We build handling cells that move small castings and machined parts between machines. Each cell needs a floor-standing six-axis industrial robot arm with a five-finger gripper, and must also take heavier tools in the gripper's place.

1. Payload at the tool flange: 16 kg including the tool, centred 150 mm beyond the flange and 120 mm beside its axis, at up to 2.5 g (400 N).
2. Reach at least 1,450 mm from the vertical axis to the wrist centre. Serve work all round the foot, with no blind sector.
3. Speeds of at least 140°/s on the first three axes, 280°/s on the next two and 550°/s at the flange.
4. Repeat a position within ±0.2 mm.
5. The gripper takes parts 25 to 80 mm across at the fingertips and up to 1 kg, at 2.5 g.
6. No axis may drop and no part may fall when power fails.
7. Total mass no more than 270 kg.
8. Our floor plates have three M20 threads, equally spaced on a 472 mm circle.
9. Tool face to ISO 9409-1-50-7-M6.
10. Our control cabinet holds the drives (three-phase 400 V, 24 V). Its leads plug in at the foot.
11. Dust and water jets: IP65.
12. No loose leads along the arm that could snag on fixtures.
13. If the controller fails, the first three axes must be caught mechanically at the ends of their travel. Whatever that spoils must be replaceable.
14. After a motor change, a fitter must find each axis's zero on site.
15. 1,000 a year. This is a premium product: uptime counts for more than price.
16. The maker is a machine builder. There is no budget for large permanent tools, and fitters assemble with hand tools, a bench press and a hoist.

---

**What the load asks of each joint**

I start with a chain that passes the reach with room to spare: the shoulder 285 mm ahead of the vertical axis and 634 mm up, a 672 mm link arm, and a 670 mm forearm dropped 26 mm. Stretched out, that is 285 + 672 + 670.5 = 1,627 mm to the wrist centre. The flange is 158 mm further.

The load alone puts 16 × 9.81 × 0.12 = 19 Nm on A6. About A5 it acts at √(308² + 120²) = 331 mm, or 52 Nm. With the arm's own weight I estimate static needs of 717 Nm at A2, 243 at A3, 54 at A4 and 56 at A5. The drives are rated at 950, 260, 87 and 82 Nm, and at 33 for A6. At 2.5 g everything grows by that factor: 1,793 of A2's 2,500 Nm peak, 608 of 660 at A3, 135 of 204 at A4, 140 of 178 at A5 and 47 of 73 at A6. A3 is the tight one, and it shapes the forearm.

A1's motor lifts no weight and works only against inertia. I estimate 160 kg m², of which the load is 16 × 1.94² = 60. Its 1,900 Nm peak reaches 156°/s in about 0.23 s.

A2 could have a counterbalance. Since 717 Nm lies inside the drive's continuous rating, I leave it out, with its pivots and its service.

**Where the wrist motors go**

Motors at the wrist would give the shortest drives. Three of them weigh 9.6 kg. Placed 0.6 m ahead of A3 they add 56 Nm; behind the elbow, centred about 0.24 m back, they take 23 Nm off. Moving them forward would raise A3's need from 243 to about 322 Nm, past its 265 Nm reducer. So they stand in a row at the back of the forearm and drive three shafts, one inside another: a 26 mm tube for A4, a 19 mm tube for A5 and a 12 mm rod for A6. Two toothed belts bring in the outer motors; the middle one drives the rod directly.

**Getting drive and wires through the same joints**

A1 has a hollow cycloidal reducer, so the harness rises through its middle. The motor stands 84 mm to one side and drives through 20:64 teeth, 114:1 in all. A 1,320 mm coil in the base takes up the turn.

At A2 I weigh the same layout against a motor on the axis. The motor on the axis needs no gear pair before its 121:1 reducer, but it blocks the way for cables. That leaves one 680 mm loop of closed conduit at the shoulder, which the buyer has yet to accept.

A second loop at the elbow would swing among the fixtures, so A3 is hollow. Its motor stays on the axis, and a countershaft 42.5 mm away carries the drive past the wrist shafts: 22 + 46 and 26 + 42 teeth both make 68, so the drive returns to the axis. With the reducer that is 123.5:1. One loose-laid harness, 12.5 mm across, goes through the sleeve. Its twist of 142° each way is spread over 505 mm, about 280°/m.

A4 to A6 have strain wave reducers of 100, 80 and 50:1. A5 and A6 get their drive across the wrist by bevel gears, and A6 also by a belt in the fork. At 400 N, with the load's centre 180 mm to its far side, the A5 reducer's bearing alone would see 400 × √(0.308² + 0.18²) = 143 Nm of its 156, before the fork's own weight; a ball bearing on the fork's other side takes a share. A6's rollers lie somewhere between 107 and 135 mm ahead of A5, so they see 84 to 94 Nm against a rating of 91. Four gripper wires cross A4, A5 and A6 through slip rings.

**Stops for an axis that turns more than once**

"No blind sector" means more than a full circle, so A1 gets ±185°. A fixed lug can't stop that. A rib under the turntable therefore pushes a slider along a track onto a crush block, 3° past the range. A crash carries ½ × 160 × 2.72² = 590 J; the block takes 19 kN × 38 mm = 720 J in half its length. A2 uses the same block and should crush it by about 49 of its 76 mm. A3 has small blocks that take 120 J, against an estimated 114 J. All are held by one screw each.

**Castings, and the rest by family**

Most of the big bodies are hollow, and some are ribbed. Die casting would need the tools that the brief rules out, and weldments would need many fitted plates. Sand casting suits 1,000 a year. It asks for steady walls, openings for the cores, and machining only at pilots, seats and covers. The base doesn't move, so it is ductile iron with 11 mm walls. Column, link arm, forearm, wrist body and fork are A356 aluminium; A3 has too little in hand for an iron forearm. The forearm's front end, taken as a tube 116 mm across with a 6 mm wall, sees about 335 Nm (400 × 0.59 from the load, the rest from the wrist's weight), or 6 MPa. Sand-cast A356-T6 bears about 60 MPa in fatigue, so stiffness and casting set the wall there, not strength.

The wrist's rings and hub, and most pulleys, are turned from 6061. The pulleys that hold bearings are C45, and gears and most shafts 42CrMo4. Covers are laser-cut. Ten knuckle plates and ten tendon links per robot justify small blanking dies, and five finger tips a small moulding tool. Motors, reducers, bevel gears, bearings, belts, seals and connectors are bought.

**The gripper**

A 450 N linear stepper with a self-locking screw pulls a five-armed extender. The extender's stem slides in a plain bush, with a rod wiper above it, for whose friction I allow 10 N. Each finger gets 440 / 5 = 88 N at an 18 mm lever, which leaves 88 × 18 / 71.5 = 22 N at its tip. A 1 kg part at 2.5 g needs 24.5 N, so five rubber pads need a friction of only 0.22. The 9.8 mm stroke moves the tips from 17 to 92 mm across.

**Assembly and service**

The base takes its stop and the A1 reducer, then the column is lowered on and bolted from below with nine M12. The gears on the A1 to A3 motors slide onto keyed shafts and are clamped by a screw in the shaft's end, so nothing is pressed against a motor's bearings. The harness is laid before the elbow cover closes. The wrist is built on the bench and slides on as a unit: two dowels enter first, then three splines, then sixteen M6. The forearm's two belts are hooked on and gauged through plugged ports, and tensioned by sliding their motors.

Every axis has a zero mark on both of its links. The mark only has to find the right motor turn, 3.1° at A1; the resolver gives the rest, if gear or belt goes back on the same tooth.

**Check against the request**

1. Payload: the other drives meet it by calculation, but A3 isn't shown. Its peak has only 8% in hand on an estimate, so it must be worked out again from weighed parts, and a stronger drive fitted if it falls short. A6's bearing is open too, since its moment may pass the rating: the maker must say where the rollers lie, and above 91 Nm a stronger bearing is needed.
2. Reach: met, 1,627 mm, and 370° about the foot.
3. Speeds: met, 156, 330 and 615°/s.
4. Repeatability: to be tested. Play of 0.12 mm in the A1 mesh alone can show as 0.12 / 64 / 35.75 × 1,935 = 0.10 mm at the load.
5. Gripper: opening met; the hold is to be tested on oily parts.
6. Power failure: all six motors have spring-applied brakes and the grip screw locks itself. Holding is to be tested at full load.
7. Mass: met, 236.5 kg.
8. Floor: met, three 22 mm holes on the 472 mm circle.
9. Tool face: met, seven M6 threads and a 6 mm pin hole on a 50 mm circle, round a 31.5 mm pilot.
10. Supply: met, with plugs for motors, data and gripper at the foot.
11. IP65: to be tested. The plain bush round the gripper's stem would be a likely leak on its own, so the gripper body has a wiping rod seal above it.
12. Leads: missed in two places, the conduit loop at the shoulder and the sleeved leads, up to about 300 mm long, that run outside the forearm to its four motors. Before release, guards screwed to the forearm must cover these leads and clear the link arm in every pose. The buyer must accept the shoulder loop before casting patterns are ordered, or A2 needs a hollow drive, with a new column and link arm.
13. Stops: missed if a motor still drives, otherwise to be tested. A3's margin is only about 5%, and A1's sum leaves out a motor that still drives. With it the block would have to crush by 590 / (19 − 1.9 / 0.181) = 69 of its 76 mm, too far for honeycomb, and A2's 2,500 Nm overpowers its block's 19,000 × 0.107 = 2,033 Nm. Before release all three axes need stiffer or larger blocks, worked out at peak motor torque, and both their seats and what strikes them must bear the harder blow. A crushed A1 block can be changed only with the column lifted off.
14. Zero marks: present on all six axes, but to be tested after a motor change. A pinion put back one tooth out shifts A1 by 3.15 / 20 = 0.16°, so fitters must be given a way to find the same tooth again.
15. Price: not costed. Uptime: not shown; the lives of reducers, bearings, belts and slip rings are still to be worked out.
16. Tools: met; the only hard tools are small. Labour: to be proven by a trial build with hand tools, bench press and hoist.

These weak spots also stay open. The harness's twist life at A3 is unproven and needs a cycle test. At full speed the A6 rod turns only about 10% below its estimated whirling speed, so it needs a run-up test, and a tube in its place if it whirls. A5 has no buffer: at ±130° the fork clears the wrist by about 1.4 mm and would touch less than a degree later, so that limit rests on the controller. Before release it needs a buffered stop, and room for one. The wrist axes are coupled: when A4 turns, the A5 and A6 motors must follow by the same angle, and when A5 turns, the A6 motor must. The controller adds these angles to their travel.

Four matters named above are not settled in the model yet: it still has the forearm leads without guards, the shoulder loop, the present stop blocks with their seats and strikers, and A5 without a stop.

design.py (build123d, millimetres) builds the pieces and their assembly, and ends with product, the parts list, where each made piece names the folder of its shop programs. Its other words: bodies: what moves as one, the first standing still; joins: how the copies of a body hold; joints: a tree, each at 0 in the pose drawn; stops: copies that meet at the end of a range; loops: pins that close a linkage; couples: gears, screws, belts and cables; followers: pushed along until they touch; order: each copy with the way it comes from, and how far; show: about six seconds of the product at work; stands: false if it is held, hung or bolted down; mounted: what a wall, door or bench holds; pushed: stays until it is moved on; yearly: how many are made in a year; spec: the ratings, loads, sizes and flows of such a product; drives: what moves each axis; tools: tool points with their payload; harnesses: wires and cables with their ends, holds and runs, cut to length. Part 1 of 6:

FILE: design.py
"""Six-axis industrial robot, 16 kg, with an in-line wrist and a five-finger gripper."""

import functools
import math
from typing import NamedTuple

from build123d import *


# ---------------------------------------------------------------- how sizes are written

PITCH = {3: 0.5, 4: 0.7, 5: 0.8, 6: 1, 8: 1.25, 10: 1.5, 12: 1.75, 16: 2}  # ISO 261, coarse
CLEARANCE = {3: 3.4, 4: 4.5, 5: 5.5, 6: 6.6, 8: 9, 10: 11, 12: 13.5}  # ISO 273, medium
CAP_HEAD = {3: (5.5, 2.5), 4: (7, 3), 5: (8.5, 4), 6: (10, 5), 8: (13, 6), 10: (16, 8), 12: (18, 10), 16: (24, 14)}  # ISO 4762: head, key
KEY = {8: (2, 1.2), 10: (3, 1.8), 11: (4, 2.5), 12: (4, 2.5), 19: (6, 3.5), 24: (8, 4)}  # DIN 6885 by shaft: width, seat depth
CENTRE_THREAD = {11: (4, 10), 19: (6, 16), 24: (8, 19)}  # DIN 332-D by shaft: thread, depth
AXES = {"x": Vector(1, 0, 0), "y": Vector(0, 1, 0), "z": Vector(0, 0, 1)}


def facing(way, x=0.0, y=0.0, z=0.0):
    """The plane through a point that looks along "+x", "-y" and so on."""
    return Plane((x, y, z), x_dir=AXES["y" if way[1] == "x" else "x"], z_dir=AXES[way[1]] * (1 if way[0] == "+" else -1))


def polar(radius, angle):
    return radius * math.cos(math.radians(angle)), radius * math.sin(math.radians(angle))


def circle_of(count, pitch_d, first=0.0):
    return [polar(pitch_d / 2, first + 360 * k / count) for k in range(count)]


def grid(xs, ys):
    return [(x, y) for x in xs for y in ys]


class Round(NamedTuple):
    """A turned shape from z = start. Each step is (d, up to z), or (d, d at its end, up to z) for a cone; edge is the chamfer."""
    start: float
    outside: list
    inside: list = ()
    edge: float = 0.5

    @property
    def end(self):
        return self.outside[-1][-1]

    def contour(self, inner=False):
        """The (r, z) corners of one side from start to end, with a chamfer on each edge that stands out."""
        z, line = self.start, []
        for step in (self.inside or [(0, self.end)]) if inner else self.outside:
            line += [p for p in ((step[0] / 2, z), (step[-2] / 2, step[-1])) if p not in line]
            z = step[-1]
        out, broken = -1 if inner else 1, []
        for before, (r, z), after in zip([(line[0][0] - 9 * out, self.start), *line], line, [*line[1:], (line[-1][0] - 9 * out, self.end)]):
            rise, fall = out * (r - before[0]) * (before[1] == z), out * (r - after[0]) * (after[1] == z)
            size = min(self.edge, max(rise, fall) / 2, abs(after[1] - before[1]) / 3)
            if 0 < max(rise, fall) <= 0.55 and self.edge:  # too low for a shoulder: a ramp
                broken.append((r, z + (0.5 if rise > 0 else -0.5)))
            elif r == 0 or size < 0.1:
                broken.append((r, z))
            else:
                broken += [(r - out * size, z), (r, z + size)] if rise > 0 else [(r, z - size), (r - out * size, z)]
        return broken


class Bore(NamedTuple):
    """A stepped seat under a plane: (d, depth) from the mouth inward, each with a lead-in."""
    plane: Plane
    steps: list
    through: bool = True
    lead: float = 0.5


class Holes(NamedTuple):
    """Holes under a plane; kind is drill, ream or tap. sunk is a counterbore (d, depth), cone a countersink's diameter."""
    plane: Plane
    points: list
    d: float
    depth: float
    kind: str = "drill"
    through: bool = True
    sunk: tuple = ()
    cone: float = 0
    fine: float = 0

    @property
    def pitch(self):
        return self.fine or PITCH[self.d]

    @property
    def drilled_depth(self):
        return self.depth + (0 if self.through or self.kind == "drill" else 3 * self.pitch if self.kind == "tap" else 1.2)


class Notch(NamedTuple):
    """A 90 degree V along a plane's x, as a pointed cutter leaves it. A dial gauge finds its bottom to 0.02 mm."""
    plane: Plane
    length: float = 5
    depth: float = 1


class Bolts(NamedTuple):
    """A set of screws. The plane is the face that they are threaded into; grip is what lies between it and their heads or washers."""
    size: int
    length: float
    plane: Plane
    points: list
    grip: float
    standard: str = "ISO4762"
    washer: tuple = (0, 0, 0)  # bore, outside, thickness

    @property
    def under_head(self):
        return self.grip + self.washer[2]

    def tapped(self, wall=0):
        """Their threads: through a wall of that thickness, or blind."""
        return Holes(self.plane, self.points, self.size, wall or math.ceil(self.length - self.under_head + 2 * PITCH[self.size]), "tap", bool(wall))

    def passing(self, plane, wall, sunk=0):
        """Their clearance holes in a clamped piece, from the heads' side."""
        return Holes(plane, self.points, CLEARANCE[self.size], wall, sunk=(CAP_HEAD[self.size][0] + 1, sunk) if sunk else (),
                     cone=2.24 * self.size if self.standard == "ISO10642" else 0)


class Dowels(NamedTuple):
    """ISO 2338 pins that stand so far proud of a face. They carry torque, and let a joint close one way only."""
    d: int
    length: float
    plane: Plane
    points: list
    proud: float
    diamond: bool = False  # a pair beside a pilot has diamond heads instead, which bear only in the direction of the torque
    under: float = 0  # an h8 pin is so much under size, and is pushed in by hand

    def seats(self):
        return Holes(self.plane, self.points, self.d, self.length - self.proud, "ream", False)

    def mates(self, plane, wall=0):
        """Their holes in the other piece, where the plane is that face: through a wall of that thickness, or blind."""
        if wall:
            return Holes(plane.offset(wall), self.points, self.d, wall, "ream")
        return Holes(Plane(plane.location * Rot(180, 0, 0)), [(x, -y) for x, y in self.points], self.d, self.proud + 0.5, "ream", False)


class Track(NamedTuple):
    """The curved channel of an end stop, sunk into a plane, with a buffer at each end."""
    plane: Plane
    radii: tuple  # inner wall, middle of the buffers, outer wall
    ends: tuple  # the striker's angles when it meets them
    reach: float  # degrees from its middle to the buffer's then

    @property
    def floor(self):
        return self.plane.offset(-TRACK_DEPTH)

    def buffers(self, *ends):
        """Their places on the floor, with x pointing away from the striker."""
        return [Rot(0, 0, end + side * self.reach) * Pos(self.radii[1], 0) * Rot(0, 0, 90 * side) for end, side in zip(ends or self.ends, (-1, 1))]

    def screws(self):
        return Bolts(6, 30, self.floor, [tuple((place * Pos(BUFFER_SCREW_AT, 0)).position)[:2] for place in self.buffers()], 20)


class SetScrew(NamedTuple):
    """An ISO 4026 set screw through a hub's wall onto its shaft; its length is its diameter."""
    size: int
    hub: float
    shaft: float
    z: float
    angle: float = 90

    def at(self, radius):
        return radial(radius, self.angle, self.z)

    def tapped(self):
        return Holes(self.at(self.hub / 2), [(0, 0)], self.size, (self.hub - self.shaft) / 2 + 0.5, "tap")


class Servo(NamedTuple):
    """A housed servo motor with brake and resolver. Sockets are (middle of the mouth, way out), power first."""
    square: float
    length: float
    notch: float
    flange: tuple  # square, across corners, thickness
    pilot: float
    bolt_circle: float
    bolt: int
    shaft: tuple  # d, length
    seams: tuple
    knob: list
    sockets: list
    collar: tuple = ()  # a second plate over the flange: square, across corners, top
    key: tuple = ()  # on a short shaft: middle, length


class Teeth(NamedTuple):
    module: float
    count: int
    start: float
    end: float

    @property
    def tip(self):
        return self.module * (self.count + 2)

    def run_out(self, shaft, width=7):
        """The groove behind a shaft's spline in which the hob runs out: d, from, to."""
        start = self.start - width if self.end == shaft.end else self.end
        return self.module * (self.count - 2.6), start, start + width


# ---------------------------------------------------------------- axes and fits

SHOULDER_OUT, SHOULDER_HEIGHT, ARM_ASIDE = 285, 634, 27
LINK_LENGTH, FOREARM_LENGTH, FOREARM_DROP, HAND_LENGTH = 672, 670, 26, 158
A1_POSE, A2_LEAN, A5_POSE, A6_POSE = -98.5, 7.8, 10, 33
A1_ZERO = -180  # the arm points away from the connectors
A1_RANGE, A2_RANGE, A3_RANGE, OVERRUN = 185, (-65, 125), (-220, 64), 3  # the buffers are met so many degrees past each range
PAYLOAD_KG, LOAD_CENTRE = 16, (120, 0, 150)  # at the tool flange, gripper included

# In each link's frame x points ahead, y to the motors' side and z up; the tool's z is A6.
BASE = Location()
COLUMN = Rot(0, 0, A1_POSE)
LINK = COLUMN * Pos(SHOULDER_OUT, ARM_ASIDE, SHOULDER_HEIGHT) * Rot(0, A2_LEAN, 0)
ARM = LINK * Pos(0, 0, LINK_LENGTH)
WRIST = ARM * Pos(FOREARM_LENGTH, 0, -FOREARM_DROP)
HAND = WRIST * Rot(0, A5_POSE, 0)
TOOL = HAND * facing("+x", HAND_LENGTH).location * Rot(0, 0, A6_POSE)

SLIP, GEAR_SLIP, WIDE_SLIP = 0.04, 0.08, 0.1  # off a small pilot, a large one that sets a gear's centre, and any other
SEAT, SMALL_SEAT = 0.01, 0.005  # interference of a bearing's ring, and of one with a bore of 8
TIGHT, PRESS, STRETCH, SQUEEZE = 0.07, 0.02, 0.4, 1.8  # interference of a sleeve, a gear, a rubber bush and a sealing grommet
KEYED = 0.02  # play of a keyed gear that is pushed onto its motor's shaft by hand and clamped by a screw in the shaft's end
DIAMOND = (0.4, 0.7)  # half diagonals of a pin's diamond head, in diameters: they leave two lands, a quarter of a diameter wide
BACKLASH = {2: 0.06, 1.5: 0.04, 1.25: 0.05, 0.5: 0.025}  # by module: off the tooth of each wheel and splined shaft
# A buffer is a honeycomb block that crushes within its own section at an even 19 kN: 720 J in half its length. It is renewed after a crash.
BUFFER, BUFFER_CORNER, BUFFER_SCREW_AT, TRACK_DEPTH = (76, 23, 28), 7, 29, 28.5
# Each axis has a zero mark on both of its links. The marks find the right turn of the motor, and its resolver gives the rest.
MARK_D, MARK_DEPTH = 3, 1.5
FOAM, REBATE = 3, 2  # a closed-cell EPDM gasket and the depth of its seat; each cover bears on metal beside it
MOTOR_EDGE = 1
SHAFT_SHOULDER = 4  # a motor's shaft steps down so far out from its flange
PILOT_LENGTH, MOTOR_RING, MOTOR_RING_SEAT = 3.5, 1.5, (4.2, 1.2)  # the O-ring round a motor's pilot; its seat is so much wider, and so deep
BEARINGS = {"688": (8, 16, 5), "698": (8, 19, 6), "6900": (10, 22, 6), "6801": (12, 21, 5), "6803": (17, 26, 5), "6804": (20, 32, 7), "6805": (25, 37, 7),
            "61809": (45, 58, 7)}


def radial(radius, angle, z):
    """The plane that looks outward from the z axis."""
    return Plane((*polar(radius, angle), z), x_dir=(0, 0, 1), z_dir=polar(1, angle))


def zero_mark(plane, at=(0, 0)):
    return Holes(plane, [at], MARK_D, MARK_DEPTH, through=False)


def shaft_end(motor):
    return facing("-z", z=-motor.shaft[1])


def clamped_blank(teeth, motor, bolt, hub_d, length):
    """A motor's pinion. A screw and a thick washer, sunk in its end and clear of the shaft's, clamp its hub against the shaft's shoulder."""
    d, out = motor.shaft
    recess = SHAFT_SHOULDER + length - out - bolt.grip
    return Round(0, [(teeth.tip, teeth.end), (hub_d, length)], [(bolt.washer[1] + 1, recess), (d + KEYED, length)], 0.3)


# ---------------------------------------------------------------- base

BARREL_D, BARREL_HEIGHT, BASE_WALL = 428, 365, 11
DECK_TOP, DECK = 312, 16
FOOT = Round(0, [(580, 11), (580, BARREL_D, 33)], [(370, 33)], 0)
LOBES, LOBE_TIP, LOBE_WIDTH, FOOT_WAIST = (60, 180, 300), 263, 100, 222
FLOOR_SEAT_D, FLOOR_SEAT_AT, FLOOR_SEAT_HEIGHT, FLOOR_BOLT_AT = 84, 258, 10, 236
HOUSING_BACK, HOUSING_FACE, HOUSING_HALF, HOUSING_HEIGHT = 150, 286, 135, 298
PLATE_WIDTH, PLATE_HEIGHT, PLATE, PANEL_MIDDLE = 244, 185, 5, 187.5
PLATE_WINDOW, BOX_WINDOW, BOX_WINDOW_AT = (208, 150), (56, 44), (227, 140)
BRIDGE_X, BRIDGE_Z, BRIDGE_SECTION = 165, 100, (24, 14)  # carries the harness clamp
BOX_MIDDLE, BOX_LENGTH, BOX_HEIGHT, BOX_DEPTH, BOX_WALL, BOX_POST = {-1: 205, 1: 213}, 154, 163, 78, 6, 26
LID, LID_HOLES = 5, grid((-64, 64), (-69, 69))
POINTER_AT, POINTER = (269, -113), Round(-11, [(10, -3), (7.6, 0), (25, 2), (25, 5, 86)], [(5, -5.5), (0, 86)])
POINTER_SOCKET = (5, POINTER.start, -6.5)  # a hexagon in the stud, reached from inside the base
FLOOR_COVER_D, FLOOR_COVER, FLOOR_RECESS = 402, 2, 6
DRAIN_HOLE, DRAIN_VALVE = 8, Round(-2, [(7, 10, 0), (8 + STRETCH, FLOOR_COVER), (14, 3.5)], [(4, 2.5), (0, 3.5)], 0)  # its slit opens outward only
BASE_SIDES = [facing(way, BOX_MIDDLE[side], side * HOUSING_HALF, PANEL_MIDDLE) for way, side in (("-y", -1), ("+y", 1))]
PLATE_FACE = facing("+x", HOUSING_FACE, 0, PANEL_MIDDLE)
PLATE_SCREWS = Bolts(5, 10, PLATE_FACE, grid((-113, 113), (-83, 83)), PLATE, "ISO10642")
BOX_SCREWS = [Bolts(6, 14, side, grid((-21,), (-67, 67)) + grid((54,), (-12, 12)), BOX_WALL) for side in BASE_SIDES]
LID_SCREWS = Bolts(5, 16, Plane.XY.offset(BOX_DEPTH), LID_HOLES, LID, "ISO10642")
FLOOR_SCREWS = Bolts(5, 10, facing("-z", z=FLOOR_RECESS), circle_of(6, 386), FLOOR_COVER, "ISO7380")
CLAMP_BORE, CLAMP_BAND, CLAMP_WIDTH, CLAMP_REACH = 28, 3, 20, 26  # DIN 3016 clamp
BASE_CLAMP = Bolts(6, 12, facing("-z", BRIDGE_X, CLAMP_REACH, BRIDGE_Z), [(0, 0)], CLAMP_BAND)
EARTH_WASHER, EARTH_LUG = Round(0, [(11, 0.7)], [(6.4, 0.7)], 0), 0.8  # DIN 6798 and a ring terminal
EARTH_SCREW = Bolts(6, 12, facing("-z", BRIDGE_X, -CLAMP_REACH, BRIDGE_Z), [(0, 0)], EARTH_WASHER.end + EARTH_LUG)
BOND_WASHER = Round(0, [(8, 0.5)], [(4.3, 0.5)], 0)  # the earth studs of motor box, connector plate, column and link arm
BOND_SCREW = Bolts(4, 6, Plane.XY, [(0, 0)], BOND_WASHER.end + EARTH_LUG)
BOX_BOND, PLATE_BOND = facing("+z", 0, 30, BOX_WALL), facing("-z", -78, -52)
DECK_DRAIN = radial(BARREL_D / 2, 150, DECK_TOP + 1)

# A1 turns more than once round, so its stop trails: a rib under the table pushes a slider along a track onto a buffer
A1_RIB, SLIDER_FINGER = (110, 194, 7, 375), (171.5, 190.5, 4, 387)  # radii, half angle, and the height of the free face
SLIDER_TRAVEL, SLIDER_PLAY = A1_RANGE + OVERRUN + A1_RIB[2] + SLIDER_FINGER[2] - 180, 0.15
A1_TRACK = Track(Plane(Pos(0, 0, BARREL_HEIGHT) * Rot(0, 0, A1_ZERO)), (166, 181, 196), (-SLIDER_TRAVEL, SLIDER_TRAVEL), 25)
SHELF_INNER, SHELF_HALF, SHELF_HEIGHT, SHELF_END, TRACK_COVER = 153, 63, 39, 5, 5  # half and end are angles
TRACK_SCREWS = Bolts(6, 16, A1_TRACK.plane, [polar(r, a) for r in (160, 205) for a in range(-56, 57, 16)], TRACK_COVER, "ISO7380")

# Connectors: hoods as (width, height, straight length, whole length, nose height); ports as (d, cap d, cap length, places as (across, up)).
MOTOR_HOOD, TOOL_HOOD = (60, 97, 46, 96, 53), (40, 107, 47, 94, 56)
MOTOR_HOOD_AT, TOOL_HOOD_AT, DATA_PLUG_AT = (4, 45), (-78, 0), (-43.5, 32)
HOOD_HOLES, HOOD_WINDOW = grid((-16, 16), (-41.5, 41.5)), (35, 65)  # the panel cut-out of a size 10B housing
HOOD_GLAND, DATA_GLAND = Round(-8, [(25, 0), (31, 29)], edge=3), Round(-5, [(10, 0), (15, 14)], edge=2)
DATA_FLANGE, DATA_BODY, DATA_LENGTH, DATA_WINDOW, DATA_HOLES = 36, 26, 26, 21, [(0, -20), (0, 20)]  # an M23 flange, with holes on a 28.3 square
PORTS = {"large": (20, 25, 30, [(82, -57), (-21, -8)]), "middle": (12, 18, 12, [(-8, 36)]), "small": (6, 11, 14, [(1, -40), (1, -60)])}
BOARD_SIZE, BOARD, BOARD_AT, STANDOFF = (106, 76), 1.6, (0, -33), 35
BOARD_HOLES, BOARD_SOCKET_PITCH = grid((-22, 48), (-25, 5)), 17

# ---------------------------------------------------------------- A1 and the column

A1_MOTOR = Servo(120, 225, 22, (120, 146, 12), 110, 130, 8, (19, 35), (40, 140, 185), [], [((73, 12, 105), "-y"), ((73, 12, 150), "-y")])
A1_PINION, A1_WHEEL = Teeth(2, 20, 0, 21), Teeth(2, 64, 51, 69)
A1_PINION_SCREW = Bolts(6, 16, shaft_end(A1_MOTOR), [(0, 0)], 0.5, "ISO7380", (6.4, 22, 4))
A1_PINION_BLANK = clamped_blank(A1_PINION, A1_MOTOR, A1_PINION_SCREW, hub_d=33, length=38)
A1_MOTOR_FACE = facing("+z", 0, A1_PINION.module * (A1_PINION.count + A1_WHEEL.count) / 2, 404)
A1_CASE = Round(-16, [(206 - WIDE_SLIP, 0), (250, 24), (206, 38)], [(186.1, 38)])
A1_CARRIER = Round(-32, [(180, -16), (186 - GEAR_SLIP, 48)], [(45.2, 8), (70.1, 48)])
A1_CENTRE = Round(8.1, [(70, 51), (100, 69)], [(50, 69)])
A1_SLEEVE = Round(278, [(45, 384), (45 + TIGHT, 399), (44.5, 419)], [(38, 419)], 1)  # it stands above any water in the tub
SLEEVE_GROOVE = (42, 302, 304.8)  # for the O-ring against the carrier: d, from, to
A1_BUSH = Round(274, [(44, 278), (38 + STRETCH, 298)], [(CLAMP_BORE, 298)], 1)  # gripped at both ends, the harness turns with the sleeve
A1_GROMMET = Round(407, [(38 + SQUEEZE, 419), (44, 422)], [(CLAMP_BORE, 422)], 1)
A1_SEAL, A1_LOWER_SEAL, A1_RATIO = (250, 280, 15), (180, 200, 15), 36.75
A1_CASE_SCREWS = Bolts(10, 40, facing("+z", z=DECK_TOP), circle_of(14, 230), 24, washer=(10.7, 18, 1.5))
A1_CARRIER_SCREWS = Bolts(12, 100, facing("-z", z=DECK_TOP + A1_CARRIER.end), [polar(81, a + b) for a in (90, 210, 330) for b in (-22, 0, 22)], 80)
A1_MOTOR_SCREWS = Bolts(8, 25, A1_MOTOR_FACE, circle_of(4, A1_MOTOR.bolt_circle, 45), A1_MOTOR.flange[2])

TABLE_TOP, TABLE_UNDER, HUB_UNDER = 399, 390, 319
TABLE = [(0, HUB_UNDER), (149, HUB_UNDER), (149, 362, 6), (116, 368, 6), (116, TABLE_UNDER, 6), (254, TABLE_UNDER, 5), (255, 355), (263, 355),
         (263, TABLE_UNDER), (284, TABLE_UNDER), (284, TABLE_TOP), (0, TABLE_TOP)]
TABLE_D, TABLE_BARS, TABLE_BAR = 568, (-84, 84), (28, 5)
TAIL = [(-250, 20), (-328, 50, 10), (-328, 90, 10), (-250, 132)]
TUB_CENTRE, TUB_D, TUB_TOP, TUB_WALL = 76, (183, 242), 730, 8
TUB_FAR, TUB_NEAR, TUB_BACK, TUB_CORNER = -58, 116, -72, 45
TUB_NOSE = (175, 68)  # how far ahead the tub runs out, and how much narrower it is there
GUSSET = [(325, 525), (184, 413, 9), (196, TABLE_TOP), (149, TABLE_TOP), (300, 519)]
GUSSET_NEAR = 150
# Ribs: their middle line seen from the side, their edge seen from above, their thickness.
RIM = ([(230, 727), (150, 699), (60, 667), (-30, 632), (-140, 585)], [(190, 152), (90, 186), (0, 200), (-88, 164), (-128, 74)], 10)
UPPER_RIB = ([(230, 640), (147, 617), (18, 580), (-112, 539), (-215, 505)],
             [(195, 160), (105, 197), (20, 221), (-70, 218), (-145, 181), (-188, 124), (-200, 74)], 12)
LOWER_RIB = ([(250, 546), (145, 513), (15, 477), (-114, 453), (-250, 439)],
             [(245, 140), (150, 206), (50, 256), (-50, 273), (-135, 252), (-202, 185), (-236, 74)], 13)
RIB_FAR = -84
RIB_FALLS = (24, 38, 38, 30, 23, 19, 17)  # of the underside, from each point of the edge toward the middle of the tub
FIN_SIDES, FIN_EYE = (64, 78), (-151, 532, 20)
FIN = [(-70, TABLE_TOP), (-90, 600), (-158, 574), [(-200, 574), (-240, 563), (-275, 537), (-298, 490), (-314, TABLE_TOP)]]
DRAIN = (6, 26, 31)  # x, width, height
DRUM_AXIS = facing("+y", SHOULDER_OUT, 0, SHOULDER_HEIGHT)
DRUM_FAR, DRUM_NEAR, DRUM_LEDGE, DRUM_MOUTH_D, DRUM_THROAT_D = -60, 166, 137, 232, 186
DRUM = [(0, DRUM_FAR), (127, DRUM_FAR), [(136, 40), (125, DRUM_NEAR)], (0, DRUM_NEAR)]
DRUM_ROOM = [(0, -15), (121, -15, 10), (126, 45), (119, 127, 8), (0, 127)]
DRUM_PIPS, PIP = [(129, -34), (129, 51), (123, -80)], Round(DRUM_FAR, [(14, 3, 5)], edge=0)  # radius, angle
PLUG_WINDOW = (84, 56, 42)  # along the axis, across, its middle
GLAND_THREAD, GLAND_BORE, CONDUIT_D = 32, 22, 38.5
GLAND = Round(-8, [(GLAND_THREAD, 0), (36, 6), (45, 28)], [(GLAND_BORE + 2, 10), (CONDUIT_D, 28)], 1)
COLUMN_GLAND = facing("-y", 0, TUB_FAR - 4, 610)
COLUMN_CLAMP = Bolts(6, 16, facing("+y", -CLAMP_REACH, -20, 490), [(0, 0)], CLAMP_BAND)
COLUMN_BOND = facing("+z", 95, 30, TABLE_TOP)
OIL_PLUG = (10, 8, 1)  # DIN 906: thread, length, pitch. Fluid grease is pumped in at one plug of a gear until it runs clean from the other.

# ---------------------------------------------------------------- A2 and the link arm

A2_MOTOR = Servo(150, 188, 27, (150, 181, 14), 130, 165, 8, (24, 50), (60, 150, 165), [(32, 194), (28, 201)], [((-89, 0, 34), "-x"), ((-89, 0, 72), "-x")])
A2_MOTOR_TURN, A2_WALL = 22, 18
A2_MOTOR_FACE = Plane(DRUM_AXIS.offset(-12).location * Rot(0, 0, -A2_MOTOR_TURN))
A2_SEAT = Plane(A2_MOTOR_FACE.offset(-A2_WALL).location * Rot(180, 0, 0))
A2_CASE = Round(-6, [(150 - WIDE_SLIP, 0), (189, 20), (160, 70)], [(128, 0), (146.1, 70)])
A2_OUTPUT = Round(0.1, [(146, 70.1), (150 - WIDE_SLIP, 78)], [(40.1, 36), (22.1, 74), (0, 78)])
A2_INPUT = Round(-8, [(40, 35.9), (22, 65)], [(A2_MOTOR.shaft[0] + KEYED, A2_MOTOR.shaft[1] - A2_WALL), (CLEARANCE[8], 65)])
# A screw through the input gear clamps the floor of its bore against the end of the motor's shaft
A2_INPUT_SCREW = Bolts(8, 50, shaft_end(A2_MOTOR), [(0, 0)], A2_INPUT.end - A2_INPUT.inside[0][1])
A2_RATIO = 121
A2_CASE_SCREWS = Bolts(8, 35, A2_SEAT, circle_of(16, 175, 11.25), 20)
A2_MOTOR_SCREWS = Bolts(8, 30, A2_MOTOR_FACE, circle_of(4, A2_MOTOR.bolt_circle, 45), A2_MOTOR.flange[2])
# A finger of the link arm runs in a track in the drum's far face
A2_TRACK = Track(facing("-y", SHOULDER_OUT, DRUM_FAR, SHOULDER_HEIGHT), (88, 107, 123), (90 - A2_RANGE[1] - OVERRUN, 90 - A2_RANGE[0] + OVERRUN), 32)
A2_FINGER, FINGER_BUTTRESS = (96, 121, -62), (72, 128)  # radii, free face; width and reach of the block that ties it to the hub

LINK_FACE, LINK_BACK, LINK_WALL, LINK_EDGE = -135, -266, 8, 5
LINK_HUBS, LINK_HALVES, LINK_TAPER = (88, 82), (86, 79), 15  # radii and half widths at A2 and A3; narrower by so much at the back
LINK_SLOPE, LINK_HATCH_Y, HATCH_D, COVER_D, COVER = 22, -206, 116, 148, 3
LINK_END = [(-92, -142), (-74, None), (86, None), (160, -264), (210, LINK_BACK)]  # along the link, y; None lies on the cover's slope
A2_NECK, A3_NECK, A2_HUB_PLATE, A3_HUB_PLATE = -92, -108, -151, -144
STOP_SECTOR = (103, 8, -52, 10)  # radius, from, to, thickness
A2_LUG, A3_LUG = (32, 170, -95), ((7, 33), (535, 563), -97)
A3_LUG_WEB, LUG_ROOT, LUG_EDGE = (605, -119), 5, 3  # a web ties that lug to the hub: its end and its face
# Behind each lug the wall is thicker, and a rib runs from side to side: (width, from, to, the rib's place)
LUG_BACKINGS, LUG_WALL, LUG_RIB = [(90, 70, 150, 112), (130, 520, 610, 542)], 14, (10, 28)
# The arm's leads are tied to a headed horn on a bar behind the elbow cover: the bar's section, its y and z, and the horn's length
TIE_BRIDGE, TIE_BRIDGE_AT, TIE_HORN = (8, 12), (-194, 576), 28
TIE_HORN_X = 40  # the horn stands to one side, on a tangent to the harness's coil at A3
A3_PAD, A3_PAD_Y, A3_PAD_SCREW_Y = (32, 28, 16), -113, -122.5
A3_PAD_FACES = [facing(way, x, A3_PAD_Y, sum(A3_LUG[1]) / 2) for way, x in zip(("-x", "+x"), A3_LUG[0])]
A3_PAD_SCREW = Bolts(6, 16, Plane.XY, [(A3_PAD_SCREW_Y - A3_PAD_Y, 0)], 6)
HATCHES = [Plane((0, LINK_HATCH_Y, z), x_dir=(1, 0, 0), z_dir=(0, *polar(1, 180 + way * LINK_SLOPE))) for z, way in ((0, 1), (LINK_LENGTH, -1))]
COVER_GLAND_AT = (-16, 29)
COVER_SCREWS = [Bolts(4, 10, hatch, circle_of(6, 138), COVER, "ISO7380") for hatch in HATCHES]
CLAMP_RING = (78, 113, 5)  # a steel ring spreads the screws' load over the casting
A2_OUTPUT_SCREWS = Bolts(10, 35, Plane.XY.offset(A2_OUTPUT.end), circle_of(12, 96), LINK_FACE - A2_HUB_PLATE + CLAMP_RING[2])
A2_DOWELS = Dowels(12, 24, A2_OUTPUT_SCREWS.plane, [polar(64, a) for a in (-15, 195)], 11, diamond=True)
LINK_BOND = facing("-y", y=A2_HUB_PLATE)
GREASE_PORTS = circle_of(2, 64, 90)  # through both hub plates and reducer outputs
# With its cap off, a cartridge guides a dial gauge's feeler down a drilling into the notch on the A2 reducer's case or the A3 sleeve.
GAUGE, GAUGE_Y, GAUGE_ANGLES, FEELER_D = Round(-7, [(8, 0), (15, 5), (11, 9)]), (-112, -134), (200, 60), 5

# ---------------------------------------------------------------- A3 and the forearm

A3_MOTOR = Servo(70, 187, 15, (90, 112, 12), 60, 75, 5, (11, 18), (21, 77, 113, 138), [(9, 193)], [((-47, 10, 142), "-z"), ((-10, 47, 142), "-z")],
                 (78, 98, 19), (-11, 12))
A3_MOTOR_Y, A3_SEAT_Y, A3_WALL = 36, -80, 8
A3_MOTOR_FACE = Plane(facing("+y", y=A3_MOTOR_Y).location * Rot(0, 0, 45))
A3_SEAT = facing("-y", y=A3_SEAT_Y)
A3_CASE = Round(-13, [(150 - SLIP, 0), (181, 18), (150, 34)], [(126.1, 34)])
A3_OUTPUT = Round(-13, [(126 - WIDE_SLIP, 42)], [(48.1, 20), (40, 42)])
A3_CENTRE = Round(-26, [(48, 19.9)], [(40, 19.9)])
A3_RATIO = 36.57
A3_PINION, COUNTER_WHEEL, COUNTER_PINION, A3_WHEEL = Teeth(1.25, 22, 0, 12), Teeth(1.25, 46, 3, 12), Teeth(1.25, 26, 1, 12), Teeth(1.25, 42, -26, -15)
A3_PINION_SCREW = Bolts(4, 10, shaft_end(A3_MOTOR), [(0, 0)], 0.3, "ISO7380", (4.3, 15, 2.5))
A3_PINION_BLANK = clamped_blank(A3_PINION, A3_MOTOR, A3_PINION_SCREW, hub_d=22, length=19)
COUNTER_ANGLE, COUNTER_D = 35, 10
COUNTER_AT = polar(A3_PINION.module * (A3_PINION.count + COUNTER_WHEEL.count) / 2, COUNTER_ANGLE)
COUNTER_BEARINGS = (-10, 47)  # from the arm's middle plane toward the link, as all of the gear plate
COUNTERSHAFT = Round(-22, [(COUNTER_D + SEAT, -4), (13, 47), (COUNTER_D + SEAT, 65)])
COUNTER_KEYS = [(-16, 10), (59, 10)]  # middle, length
GEAR_PLATE = Round(45, [(121, 58), (147 - GEAR_SLIP, 66)])
GEAR_BOSS_D, GEAR_BOSS_END, GEAR_ROOM_FLOOR, GEAR_PLATE_RING, GEAR_PLATE_HOLE = 38, -8, 53, 65, 127
HUB_BULGE = (47, 10)  # the plate's hub bulges round the counter pinion's room and keeps the grease in: d, blend radius
# The first pair runs in a closed case on that boss. It shares the reducer's grease through the countershaft's open bearings,
# and an O-ring on its lid seals against the motor's pilot. Its frame has z toward the motor and x toward the countershaft
COUNTER_SPAN = math.hypot(*COUNTER_AT)
CASE_RADII, CASE_UNDER, CASE_FLOOR, CASE_TOP, CASE_GAP = (17.5, 39.5), 11, 12.5, 22.5, 0.8
CASE_LID, CASE_COLLAR, CASE_RING, CASE_GROOVE = 2.5, (32, 48, 32), (36, 3), (4.2, 1.9)  # collar: bore, outside, top; ring: bore, cord; groove: width, depth
CASE_SCREWS = Bolts(3, 12, facing("+z", COUNTER_SPAN, 0, -GEAR_BOSS_END), circle_of(4, 29.5, 45), CASE_FLOOR + GEAR_BOSS_END, "ISO10642")
CASE_LID_SCREWS = Bolts(3, 8, facing("+z", COUNTER_SPAN, 0, CASE_TOP), [polar(35, 67.5 * k) for k in range(-2, 3)], CASE_LID, "ISO10642")
CASE_FRAME = Rot(0, 0, COUNTER_ANGLE) * Rot(180, 0, 0)  # from the gear plate's
# The sleeve carries A3's zero notch; dowels tie it to the gear plate, and that to the forearm
A3_SLEEVE, SLEEVE_BOSS = Round(45, [(38 + TIGHT, 53), (38, 140)], [(26, 57), (34, 140)], 0.8), (46, 40)
SLEEVE_DOWEL_AT = 16
SLEEVE_DOWEL = Dowels(3, 14, Plane.XY.offset(A3_SLEEVE.start), [polar(-SLEEVE_DOWEL_AT, GAUGE_ANGLES[1])], 9)
GEAR_PLATE_DOWEL = Dowels(4, 10, facing("-y", y=-GEAR_PLATE.outside[0][1]), [polar(68.5, COUNTER_ANGLE + 120)], 4)
A3_SEAL, ARM_BUNDLE = (38, 50, 7), 12.5  # the arm's harness across its braid, where it is gripped
A3_BUSH = Round(35, [(26 + STRETCH, 57), (32, 59)], [(ARM_BUNDLE, 43), (ARM_BUNDLE, 22, 59)])  # it grips on the axis, and flares toward the free length
A3_GUARD = Round(124, [(34 + STRETCH, 140), (40, 147)], [(31, 140), (31, 37, 147)])  # a bell mouth keeps the harness off the sleeve's edge
A3_CASE_SCREWS = Bolts(6, 30, A3_SEAT, circle_of(16, 168), 18)
A3_OUTPUT_SCREWS = Bolts(8, 35, Plane.XY.offset(A3_OUTPUT.end), circle_of(12, 96, 15), 22)
A3_DOWELS = Dowels(8, 20, A3_OUTPUT_SCREWS.plane, [polar(54, a) for a in (0, 150)], 10, diamond=True)
GEAR_PLATE_SCREWS = Bolts(4, 10, GEAR_PLATE_DOWEL.plane, circle_of(3, 136, COUNTER_ANGLE + 60), 3.5)

# Forearm sections: x, half width, top, bottom, crown of the sides, crown of top and bottom, corner radius.
ARM_ROWS = [(-142, 50, 130, -157, 0.5, 11, 6), (-70, 50, 108, -144, 0.5, 11, 6), (10, 51, 87, -127, 1, 11, 7), (110, 52, 63, -108, 3, 11, 10),
            (200, 54, 45, -94, 6, 11, 16), (270, 56, 36, -86, 8, 9, 27), (330, 58, 32, -84, 6, 6, 37), (386, 58, 32, -84, 5, 5, 40)]
ARM_WALL, ARM_BACK, ARM_STEP, ARM_STEP_Z = 6, -142, 8, -70
WRIST_D, WRIST_JOINT, ARM_FLANGE = 156, 400, 16
ELBOW_DRUM = Round(-105, [(208, 22)], edge=2)
ELBOW_LUG, ELBOW_LUG_Y = [polar(95, -2), polar(100, -2), [polar(107, 20), polar(129, 33)], polar(124, 42), polar(95, 44),
                          [polar(95, 21), polar(95, -2)]], (-116, -88)
# The second lug about A3, as it lies on the front buffer when the forearm is folded
FOLD_LUG = [(34, -96), (49, -96, 10), (49, -123), (71, -118), (101, -20), polar(95, -11), [polar(95, -40), polar(95, -70)]]
FOLD_LUG_Y = (ELBOW_LUG_Y[0], -62)
POCKET_FLOOR, POCKET_MOUTH, POCKET_SHIFT = 104, 142, 9
ARM_PADS = [(44, 36, 36, 121), (100, 30, 40, 69), (-108, 36, 38, 122), (313, 36, 30, 35), (248, 24, 26, 39.5)]  # x, length, width, top
ARM_HORN = (77, Round(105, [(56, 12, 131)]))
BEARING_WEB = (-62, -50, 52)  # from, to, boss d
FRONT_WEB, FRONT_BOSS = (320, 330, 30), (44, 32)  # from, to, width; outside and bore
# The gripper's lead is drawn through a tube, which keeps it off the shafts and lies in two grommets
CABLE_TUBE, CABLE_TUBE_AXIS = Round(40, [(18, 334)], [(16, 334)], 0), facing("+x", 0, -31, -6)
TUBE_LUGS, TUBE_LUG = (94, FRONT_WEB[1]), (38, FRONT_WEB[1] - FRONT_WEB[0])  # their front faces; diameter and thickness
TUBE_HOLE, TUBE_SQUEEZE = 24, 1
KEEPER_SCREWS = Bolts(5, 10, facing("-x", BEARING_WEB[0], 0, -FOREARM_DROP), [polar(29.5, a) for a in (63, 117)], 0, washer=(5.3, 25, 1.5))
MOTOR_PLATE_SEAT, MOTOR_PLATE_SIZE, MOTOR_PLATE_Z, BELT_WINDOW, LEDGE = -124, (86, 264), -15, (60, 252), 14
WRIST_MOTOR = Servo(70, 197, 16, (70, 88, 6), 50, 70, 5, (11, 30), (85, 135, 170), [], [((-47, 13, 165), "-z"), ((-47, -13, 165), "-z")])
A5_BELT_SPAN, A4_BELT_SPAN, MOTOR_PLATE_PLAY, MOTOR_PLATE_PROUD = 110, 87.5, 0.2, 1

WRIST_MOTOR_FACES = [facing("-x", ARM_BACK + step, 0, up - FOREARM_DROP) for step, up in ((ARM_STEP, -A4_BELT_SPAN), (0, A5_BELT_SPAN), (0, 0))]  # A4, A5, A6
# The A4 and A5 motors slide either way to tension their belts; their screws pass through slots into a nut frame behind a web of the plate.
MOTOR_SLIDE, MOTOR_INWARD = (2, 1), (-1, 1)  # toward the shafts to take the belt, and away; the way to the shafts along each face's y
MOTOR_WEBS, NUT_FRAME = (4, 10, 0), (61, 50, 5)  # the frame: square, bore, thickness
FLANGE_GROOVE, FLANGE_LAND = (2, 1.15), 1  # an O-ring runs round pilot and screw slots, and stays under the flange wherever it slides
# Through a port at the middle of each span the belt is hooked over its pulley, looked at and gauged
BELT_PLUG = (20, 10, 1.5)  # DIN 906: thread, length, pitch
BELT_PORTS = [Holes(facing("-y", x, -54, span / 2 - FOREARM_DROP), [(0, 0)], BELT_PLUG[0], wall, "tap", fine=BELT_PLUG[2])
              for x, span, wall in ((-99, -A4_BELT_SPAN, 11), (-112, A5_BELT_SPAN, 24))]
WRIST_MOTOR_SCREWS = [Bolts(5, length, face.offset(-web), circle_of(4, WRIST_MOTOR.bolt_circle, 45), WRIST_MOTOR.flange[2] + web, washer=(5.7, 10, 1))
                      for face, web, length in zip(WRIST_MOTOR_FACES, MOTOR_WEBS, (16, 22, 16))]
MOTOR_PLATE_SCREWS = Bolts(5, 12, facing("-x", MOTOR_PLATE_SEAT), grid((-37, 37), (-98, -8, 60, 128)), 4.5)
A3_MOTOR_SCREWS = Bolts(5, 20, A3_MOTOR_FACE, circle_of(4, A3_MOTOR.bolt_circle, 45), 11)
GROMMETS = {"side": (Plane((-102, -60, 64), (0, 0, 1), (-1, -1, 0)), 26, 10.3, 22),  # face, hole, bore, wall
            "pocket": (facing("+y", -63, 46, 25), 22, 6, 14)}
GROMMET_SQUEEZE = 2.8
GROMMET_BOSS, GROMMET_RELIEF = 4, 14  # the wall of a grommet's boss; how far the way is cleared before and behind it

# HTD 5M belts and the three shafts inside one another, along the forearm's x
BELT_PITCH, BELT_LINE, BELT_BACK, GROOVE_WIDTH, GROOVE_DEPTH, GROOVE_TIP = 5, 0.57, 1.7, 3.2, 2.2, 0.48
ARM_PULLEY_TEETH, WRIST_PULLEY_TEETH, ARM_BELT_WIDTH, WRIST_BELT_WIDTH = 28, 24, 10, 9
ARM_PULLEY_D, WRIST_PULLEY_D = (round(n * BELT_PITCH / math.pi - 2 * BELT_LINE, 1) for n in (ARM_PULLEY_TEETH, WRIST_PULLEY_TEETH))
MOTOR_PULLEY = Round(-15.5, [(24, -1.5), (48, 0), (ARM_PULLEY_D, 12), (38.5, 32, 15)], [(11, 15)], 0.3)  # its nose leads the belt on
A5_PULLEY = Round(-122.5, [(ARM_PULLEY_D, -110.5), (48, -109), (26, -86.5), (20, -83)], [(22, -96), (17 - 2 * PRESS, -83)], 0.3)
A4_PULLEY = Round(-107.5, [(ARM_PULLEY_D, -95.5), (48, -94), (36, -65), (28.5, -62)], [(29, -83), (26 - SEAT, -78), (23.5, -76), (25 - 2 * PRESS, -62)], 0.3)
# Two screws through the A4 pulley's hub stand behind the outer ring of the A5 shaft's bearing.
RING_SCREWS = [Bolts(3, 6, radial(18, angle, -84.5), [(0, 0)], 0, "ISO7380") for angle in (45, 225)]
COUPLING = Round(-138, [(20, -98)], [(11, -98)])
MOTOR_PULLEY_SCREWS, COUPLING_SCREWS = [SetScrew(4, 24, 11, -8)], [SetScrew(4, 20, 11, z) for z in (-125, -104.5)]
A4_PULLEY_SCREWS, A5_PULLEY_SCREWS = ([SetScrew(4, *hub, angle) for angle in (90, 180)] for hub in ((36, 25, -70.5), (26, 17, -90)))
# The A4 shaft has one bearing, at its pulley; its spline carries the front end, which is free to follow the wrist.
A4_SHAFT = Round(-76, [(25 + SEAT, -55), (26, 366), (25 - SLIP, 392)], [(21, 392)], 0.3)
A5_SHAFT = Round(-96, [(17 + SEAT, -78), (19, 422)], [(14, 422)], 0.3)
A6_SHAFT = Round(-111, [(11 + SEAT, -98), (12, 400)], [(0, 384), (6, 400)], 0.3)
A6_SHAFT_KEY = (-104.5, 10)
# Nylon rings keep the shafts' free ends in the middle while the wrist goes on; in service they run clear.
A4_STEADY = Round(FRONT_WEB[0], [(FRONT_BOSS[1] - 0.5, FRONT_WEB[1])], [(26 + SLIP, FRONT_WEB[1])])
A5_STEADY, A6_STEADY = Round(370, [(20.7, 380)], [(19 + SLIP, 380)], 0.2), Round(245, [(13.7, 255)], [(12 + SLIP, 255)], 0.2)
A4_SPLINE, A5_SOCKET, A6_SOCKET = Teeth(0.5, 48, 376, 392), Teeth(0.5, 30, 407, 422), Teeth(0.5, 14, 389, 400)

# ---------------------------------------------------------------- wrist, from its centre

# The wrist hangs on a crossed roller bearing between housing and hub. The reducer is bolted on from behind, and carries torque only.
A4_SEAT, A4_BEARING, A4_BEARING_SEAT = -260, (55, 120, 15), -240
A4_BEARING_FACE = A4_BEARING_SEAT + A4_BEARING[2]
WRIST_HOUSING = Round(-275, [(130 - WIDE_SLIP, -270), (WRIST_D, -210)], [(125, A4_SEAT), (92, A4_BEARING_SEAT), (A4_BEARING[1] + SLIP, -224), (126, -210)])
FRONT_RING = Round(-212, [(126 - WIDE_SLIP, -210), (WRIST_D, -204)], [(118, -210), (122, -204)])
A4_CASE = Round(-286, [(90, -272), (110, A4_SEAT), (92 - SLIP, -244)], [(34.1, -278), (84.1, -244)])
A4_OUTPUT = Round(-277.9, [(84 - SLIP, -243), (79, A4_BEARING_SEAT), (A4_BEARING[0] - SLIP, -236)], [(34.1, -236)])
A4_INPUT = Round(-292, [(34, -242)], [(22, -242)])
A4_HUB = Round(-235.5, [(A4_BEARING[0] - SLIP, A4_BEARING_FACE), (79, -224), (94, -211), (110, -203), (126 - WIDE_SLIP, -178)],
               [(33, -222), (40, -200), (88, -178)])
A4_SEAL, A4_RATIO = (110, 122, 6), 100
PINION_TUBE = Round(-221, [(40 - SLIP, -200), (42, -70), (40 - SLIP, -41)], [(32 - SEAT, -214), (29, -53), (30, -48), (32 - SEAT, -41)])
A5_PINION_SHAFT = Round(-262, [(16, -234), (20 + SEAT, -214), (23, -58), (22, -48), (20 + SEAT, -24)],
                        [(12 - PRESS, -254), (11, -33), (12, -30), (14, -29), (16 + SLIP, -24)], 0.3)
A6_PINION_SHAFT = Round(-280, [(8, -30), (8 + SMALL_SEAT, -10)], edge=0.3)
A5_SPLINE, A6_SPLINE, NEEDLE_BEARING = Teeth(0.5, 30, -262, -246), Teeth(0.5, 14, -280, -268), (8.04, 12, 8)
A5_PINION_SEAL, A6_PINION_SEAL, CROSS_SEAL, CROSS_SEAL_AT = (22, 30, 4), (8, 12, 3), (10, 16, 4), 32  # they close the two bevel gear rooms
LARGE_SLIP_RING, SMALL_SLIP_RING = (94, 108, 126, 12), (48, 60, 72, 10)  # bore, between rotor and stator, outside, width
LARGE_LEADS, SMALL_LEADS, LEAD_HOLE = (50.5, 63), (27.5, 41), 5  # radii of the rotor's and the stator's leads
# Each slip ring lies behind a screwed ring and slides out. The lug that the stator's leads leave by keys it, and a pin drives the rotor.
STATOR_LUG, DRIVE_PIN, DRIVE_PLAY, DRIVE_HOLE_DEPTH = (8, 5), 3, 0.2, 7  # the lug's slot: width, and length between centres
PLUG_HOLE, HUB_PLUG_AT, FORK_PLUG_AT = 7.5, 49.3, 29  # the leads of the A4 and A5 rings pass with their plugs on
LARGE_DRIVE_AT, SMALL_DRIVE_AT = (sum(sizes[:2]) / 4 for sizes in (LARGE_SLIP_RING, SMALL_SLIP_RING))
A4_DRIVE_PIN = Dowels(DRIVE_PIN, 12, facing("-z", z=A4_HUB.outside[2][1]), [(LARGE_DRIVE_AT, 0)], 6)
WRIST_SCREWS = Bolts(6, 25, facing("-z", z=WRIST_JOINT - FOREARM_LENGTH), circle_of(16, 143, 11.25), ARM_FLANGE)
FRONT_RING_SCREWS = Bolts(5, 16, Plane.XY.offset(WRIST_HOUSING.end), circle_of(15, 142, 12), 6)
A4_CASE_SCREWS = Bolts(4, 20, facing("-z", z=A4_SEAT), circle_of(12, 102, 15), 12)
A4_BEARING_SCREWS = Bolts(5, 20, Plane.XY.offset(A4_BEARING_SEAT), circle_of(8, 105, 7.5), 9.6)
A4_HUB_SCREWS = Bolts(5, 50, A4_BEARING_SCREWS.plane, circle_of(8, 65), 40)
WRIST_BODY_SCREWS = Bolts(6, 40, Plane.XY.offset(A4_HUB.end), circle_of(4, 113, 45), 28)
WRIST_DOWELS = Dowels(6, 30, WRIST_SCREWS.plane, [polar(71.5, a) for a in (90, 225)], 18, diamond=True)  # they enter before the splines do
A4_HUB_DOWEL, WRIST_BODY_DOWEL = Dowels(5, 12, facing("-z", z=A4_HUB.start), [polar(22, -22.5)], 5.5), Dowels(4, 10, WRIST_BODY_SCREWS.plane, [(58.5, 0)], 5)
HUB_PLUG_HOLE, DRILL_POINT = Holes(WRIST_BODY_SCREWS.plane, [(-HUB_PLUG_AT, 0)], PLUG_HOLE, 35, through=False), 140
A4_MARK, A6_MARK = 264, 282  # angles of the zero marks, on the underside
WRIST_FILLER = Holes(facing("+x", 55, -20), grid((0,), (-12, 12)), OIL_PLUG[0], 20, "tap", sunk=(11, 5), fine=OIL_PLUG[2])  # reached with A5 at a right angle

WRIST_CONE = [(0, -181), (68, -181, 2), (68, -148), (59, -110), (47, -70), (35, -25), (0, -25)]
CONE_ROOM = [(0, -181), (54, -181), (54, -118), (39.5, -66), (0, -66)]
BELL_FACE, A5_SEAT = -52, 57
WRIST_BELL = [(0, BELL_FACE), (58, BELL_FACE, 2), [(55, -24), (45, 8)], (50, 20, 20), (51, 38, 4), (55, 43, 3), (55, A5_SEAT), (0, A5_SEAT)]
GEAR_ROOM, NECK_ROOM = [(0, -29), (44, -29, 5), (37, 0), (36, 12), (42, 20), (42, 30), (0, 30)], [(0, -56), (27, -56, 3), (27, -16), (0, -16)]
SCREW_POCKET, WEB_LEAD_AT, NECK_ROOM_AT = 15, 27, -4
A5_CASE = Round(22, [(90 - SLIP, A5_SEAT), (110, 69)], [(52, 23), (26, 28), (20.1, 36), (84.1, 69)])
# Through the output's centre hole an anvil backs the input shaft while the bevel wheel is pressed on; the cap's spigot closes it, with flange sealant.
A5_OUTPUT = Round(36.1, [(84, 69), (70, 74)], [(20.1, 62), (16, 70), (30, 74)])
A5_INPUT, A5_INPUT_KEY, A5_RATIO = Round(17, [(12, 27), (20, 61.9)]), (12, 22, 8), 80  # the key: shaft, middle, length
A5_CASE_SCREWS = Bolts(4, 20, facing("+y", y=A5_SEAT), A4_CASE_SCREWS.points, A5_CASE.end - A5_SEAT)
STATOR_KEEPER = (65, 112, 2)
STATOR_SCREWS = Bolts(3, 8, facing("-y", y=BELL_FACE), circle_of(12, 104, 15), STATOR_KEEPER[2])
BEVEL_MODULE, BEVEL_FACE = 1.5, 0.25  # the face as a part of the cone distance
# Bevel gears: teeth, the mate's teeth, and the hub from the cone's apex.
# Behind each lies a pack of shims, chosen from 0.1 to 0.9 mm in steps of 0.02 to suit the measured distance from its shoulder to the other axis.
MITRE_BORE, SHIM = 8, 0.5
MITRE = (18, 18, Round(10.5, [(15, 22.5), (10.5, 24 - SHIM)], [(MITRE_BORE, 24 - SHIM)], 0.3))
A5_BEVEL_PINION = (24, 32, Round(19, [(23, 24), (28, 39.5), (23.5, 41 - SHIM)], [(16.5, 23), (20, 41 - SHIM)], 0.3))
A5_BEVEL_WHEEL = (32, 24, Round(17, [(38, 22), (24, 27 - SHIM)], [(12 - PRESS, 27 - SHIM)], 0.3))
SHIMS = {"Mitre shim": (MITRE_BORE, 10, MITRE), "Bevel pinion shim": (20, 23, A5_BEVEL_PINION), "Bevel wheel shim": (12, 18, A5_BEVEL_WHEEL)}
MITRE_KEY, MITRE_SCREWS = (17, 10), [SetScrew(3, 15, MITRE_BORE, 20)]
BEVEL_PINION_SCREWS = [SetScrew(4, 28, 20, 35, angle) for angle in (90, 180)]

# Fork sections: x, near side, far side, height, corner radius.
FORK_ROWS = [(0, 88, -82, 110, 8), (30, 86, -82, 112, 9), (60, 79, -82, 113, 12), (90, 66, -80, 109, 22), (112, 54, -72, 101, 38), (128, 46, -50, 93, 45)]
FORK_FAR, FORK_GAP, FORK_LIP, FORK_THROAT = -86, (-58, A5_OUTPUT.end), 50, 61
FORK_RECESS = (57, 20)  # round the reducer's flange, which shows above and below: radius, and where the lip is cut square
A5_RANGE, A6_BELT_SPAN = 130, 84.5
FORK_FILLER = Holes(facing("-z", z=-37), [(97, 0), (A6_BELT_SPAN, 17)], OIL_PLUG[0], 23, "tap", sunk=(11, 13), fine=OIL_PLUG[2])
FORK_NOSE = Round(104, [(101, 98, 136)], edge=0)
BELT_FLOOR, BELT_ROOM, BELT_REBATE, BELT_COVER = -66, (38, 26), (41.5, 29.5), (49, 37)
CAP_SEAT, CAP_RECESS_D = 80, 73
A5_CAP = Round(70.5, [(30 - SLIP, CAP_SEAT), (71, 82), (46, 89)], edge=1)
A5_CAP_SCREWS = Bolts(4, 16, Plane.XY.offset(A5_OUTPUT.end), circle_of(10, 60, 18), 8)
FORK_DOWEL = Dowels(5, 12, A5_CAP_SCREWS.plane, [(22, 0)], 5.5, under=0.01)  # it goes in through the fork's arm, and the cap shuts it in
JOURNAL = Round(24, [(26, 34), (45 + SEAT, 41.4), (48 - SLIP, 66), (72, 70)], [(19 - SEAT, 30), (16, 64), (19 - SEAT, 70)])
A5_DRIVE_PIN = Dowels(DRIVE_PIN, 22, facing("-z", z=-BELT_FLOOR), [(0, SMALL_DRIVE_AT)], 18)
CARTRIDGE = Round(24, [(31 - SLIP, 66), (47, 70)], [(19 - SEAT, 30), (16, 64), (19 - SEAT, 70)])
CROSS_SHAFT = Round(10.5, [(8 + SMALL_SEAT, 30), (10, 64), (8 + SMALL_SEAT, 83)], edge=0.3)
CROSS_KEYS, CROSS_BEARINGS = [MITRE_KEY, (76.5, 10)], (24, 64)
WRIST_PULLEY = Round(-7, [(10.5, -6.2), (41, -5), (WRIST_PULLEY_D, 5), (10.5, 7)], [(8, 7)], 0.3)
WRIST_PULLEY_SCREWS, WRIST_BELT_Y = [SetScrew(3, 20, MITRE_BORE, 0)], -77
# The A6 belt is tensioned from inside by a toothed idler, which swings on an eccentric until its screw is tight.
IDLER_TEETH, IDLER_AT, IDLER_THROW, IDLER_BEARINGS = 20, (44, -9.7), 2.5, (72.5, 77.5)
IDLER_D = round(IDLER_TEETH * BELT_PITCH / math.pi - 2 * BELT_LINE, 1)
IDLER = Round(71.5, [(IDLER_D, 82.5)], [(19, 72.5), (21 - SEAT, 82.5)], 0.3)
ECCENTRIC = Round(-BELT_FLOOR, [(14, 72.5), (12 + SEAT, 82.5)], edge=0.3)
IDLER_SCREW = Bolts(4, 25, facing("-y", IDLER_AT[0], BELT_FLOOR, IDLER_AT[1]), [(IDLER_THROW, 0)], ECCENTRIC.end - ECCENTRIC.start, "ISO7380", (4.3, 9, 0.8))
JOURNAL_SCREWS = Bolts(4, 12, facing("-y", y=BELT_FLOOR), circle_of(6, 60), 4, "ISO10642")
CARTRIDGE_SCREWS = Bolts(3, 10, facing("-y", A6_BELT_SPAN, BELT_FLOOR), circle_of(4, 38.5), 4, "ISO10642")
BELT_COVER_SCREWS = Bolts(3, 8, facing("-y", y=FORK_FAR),
                          [polar(44.5, a) for a in (80, 145, 215, 280)] + [(A6_BELT_SPAN + x, z) for x, z in (polar(32.5, a) for a in (-90, 0, 90))],
                          COVER, "ISO7380")
A6_CASE = Round(107, [(60, 114), (72 - SLIP, 129), (93, 135)], [(16, 109), (14.1, 116), (62.1, 135)])
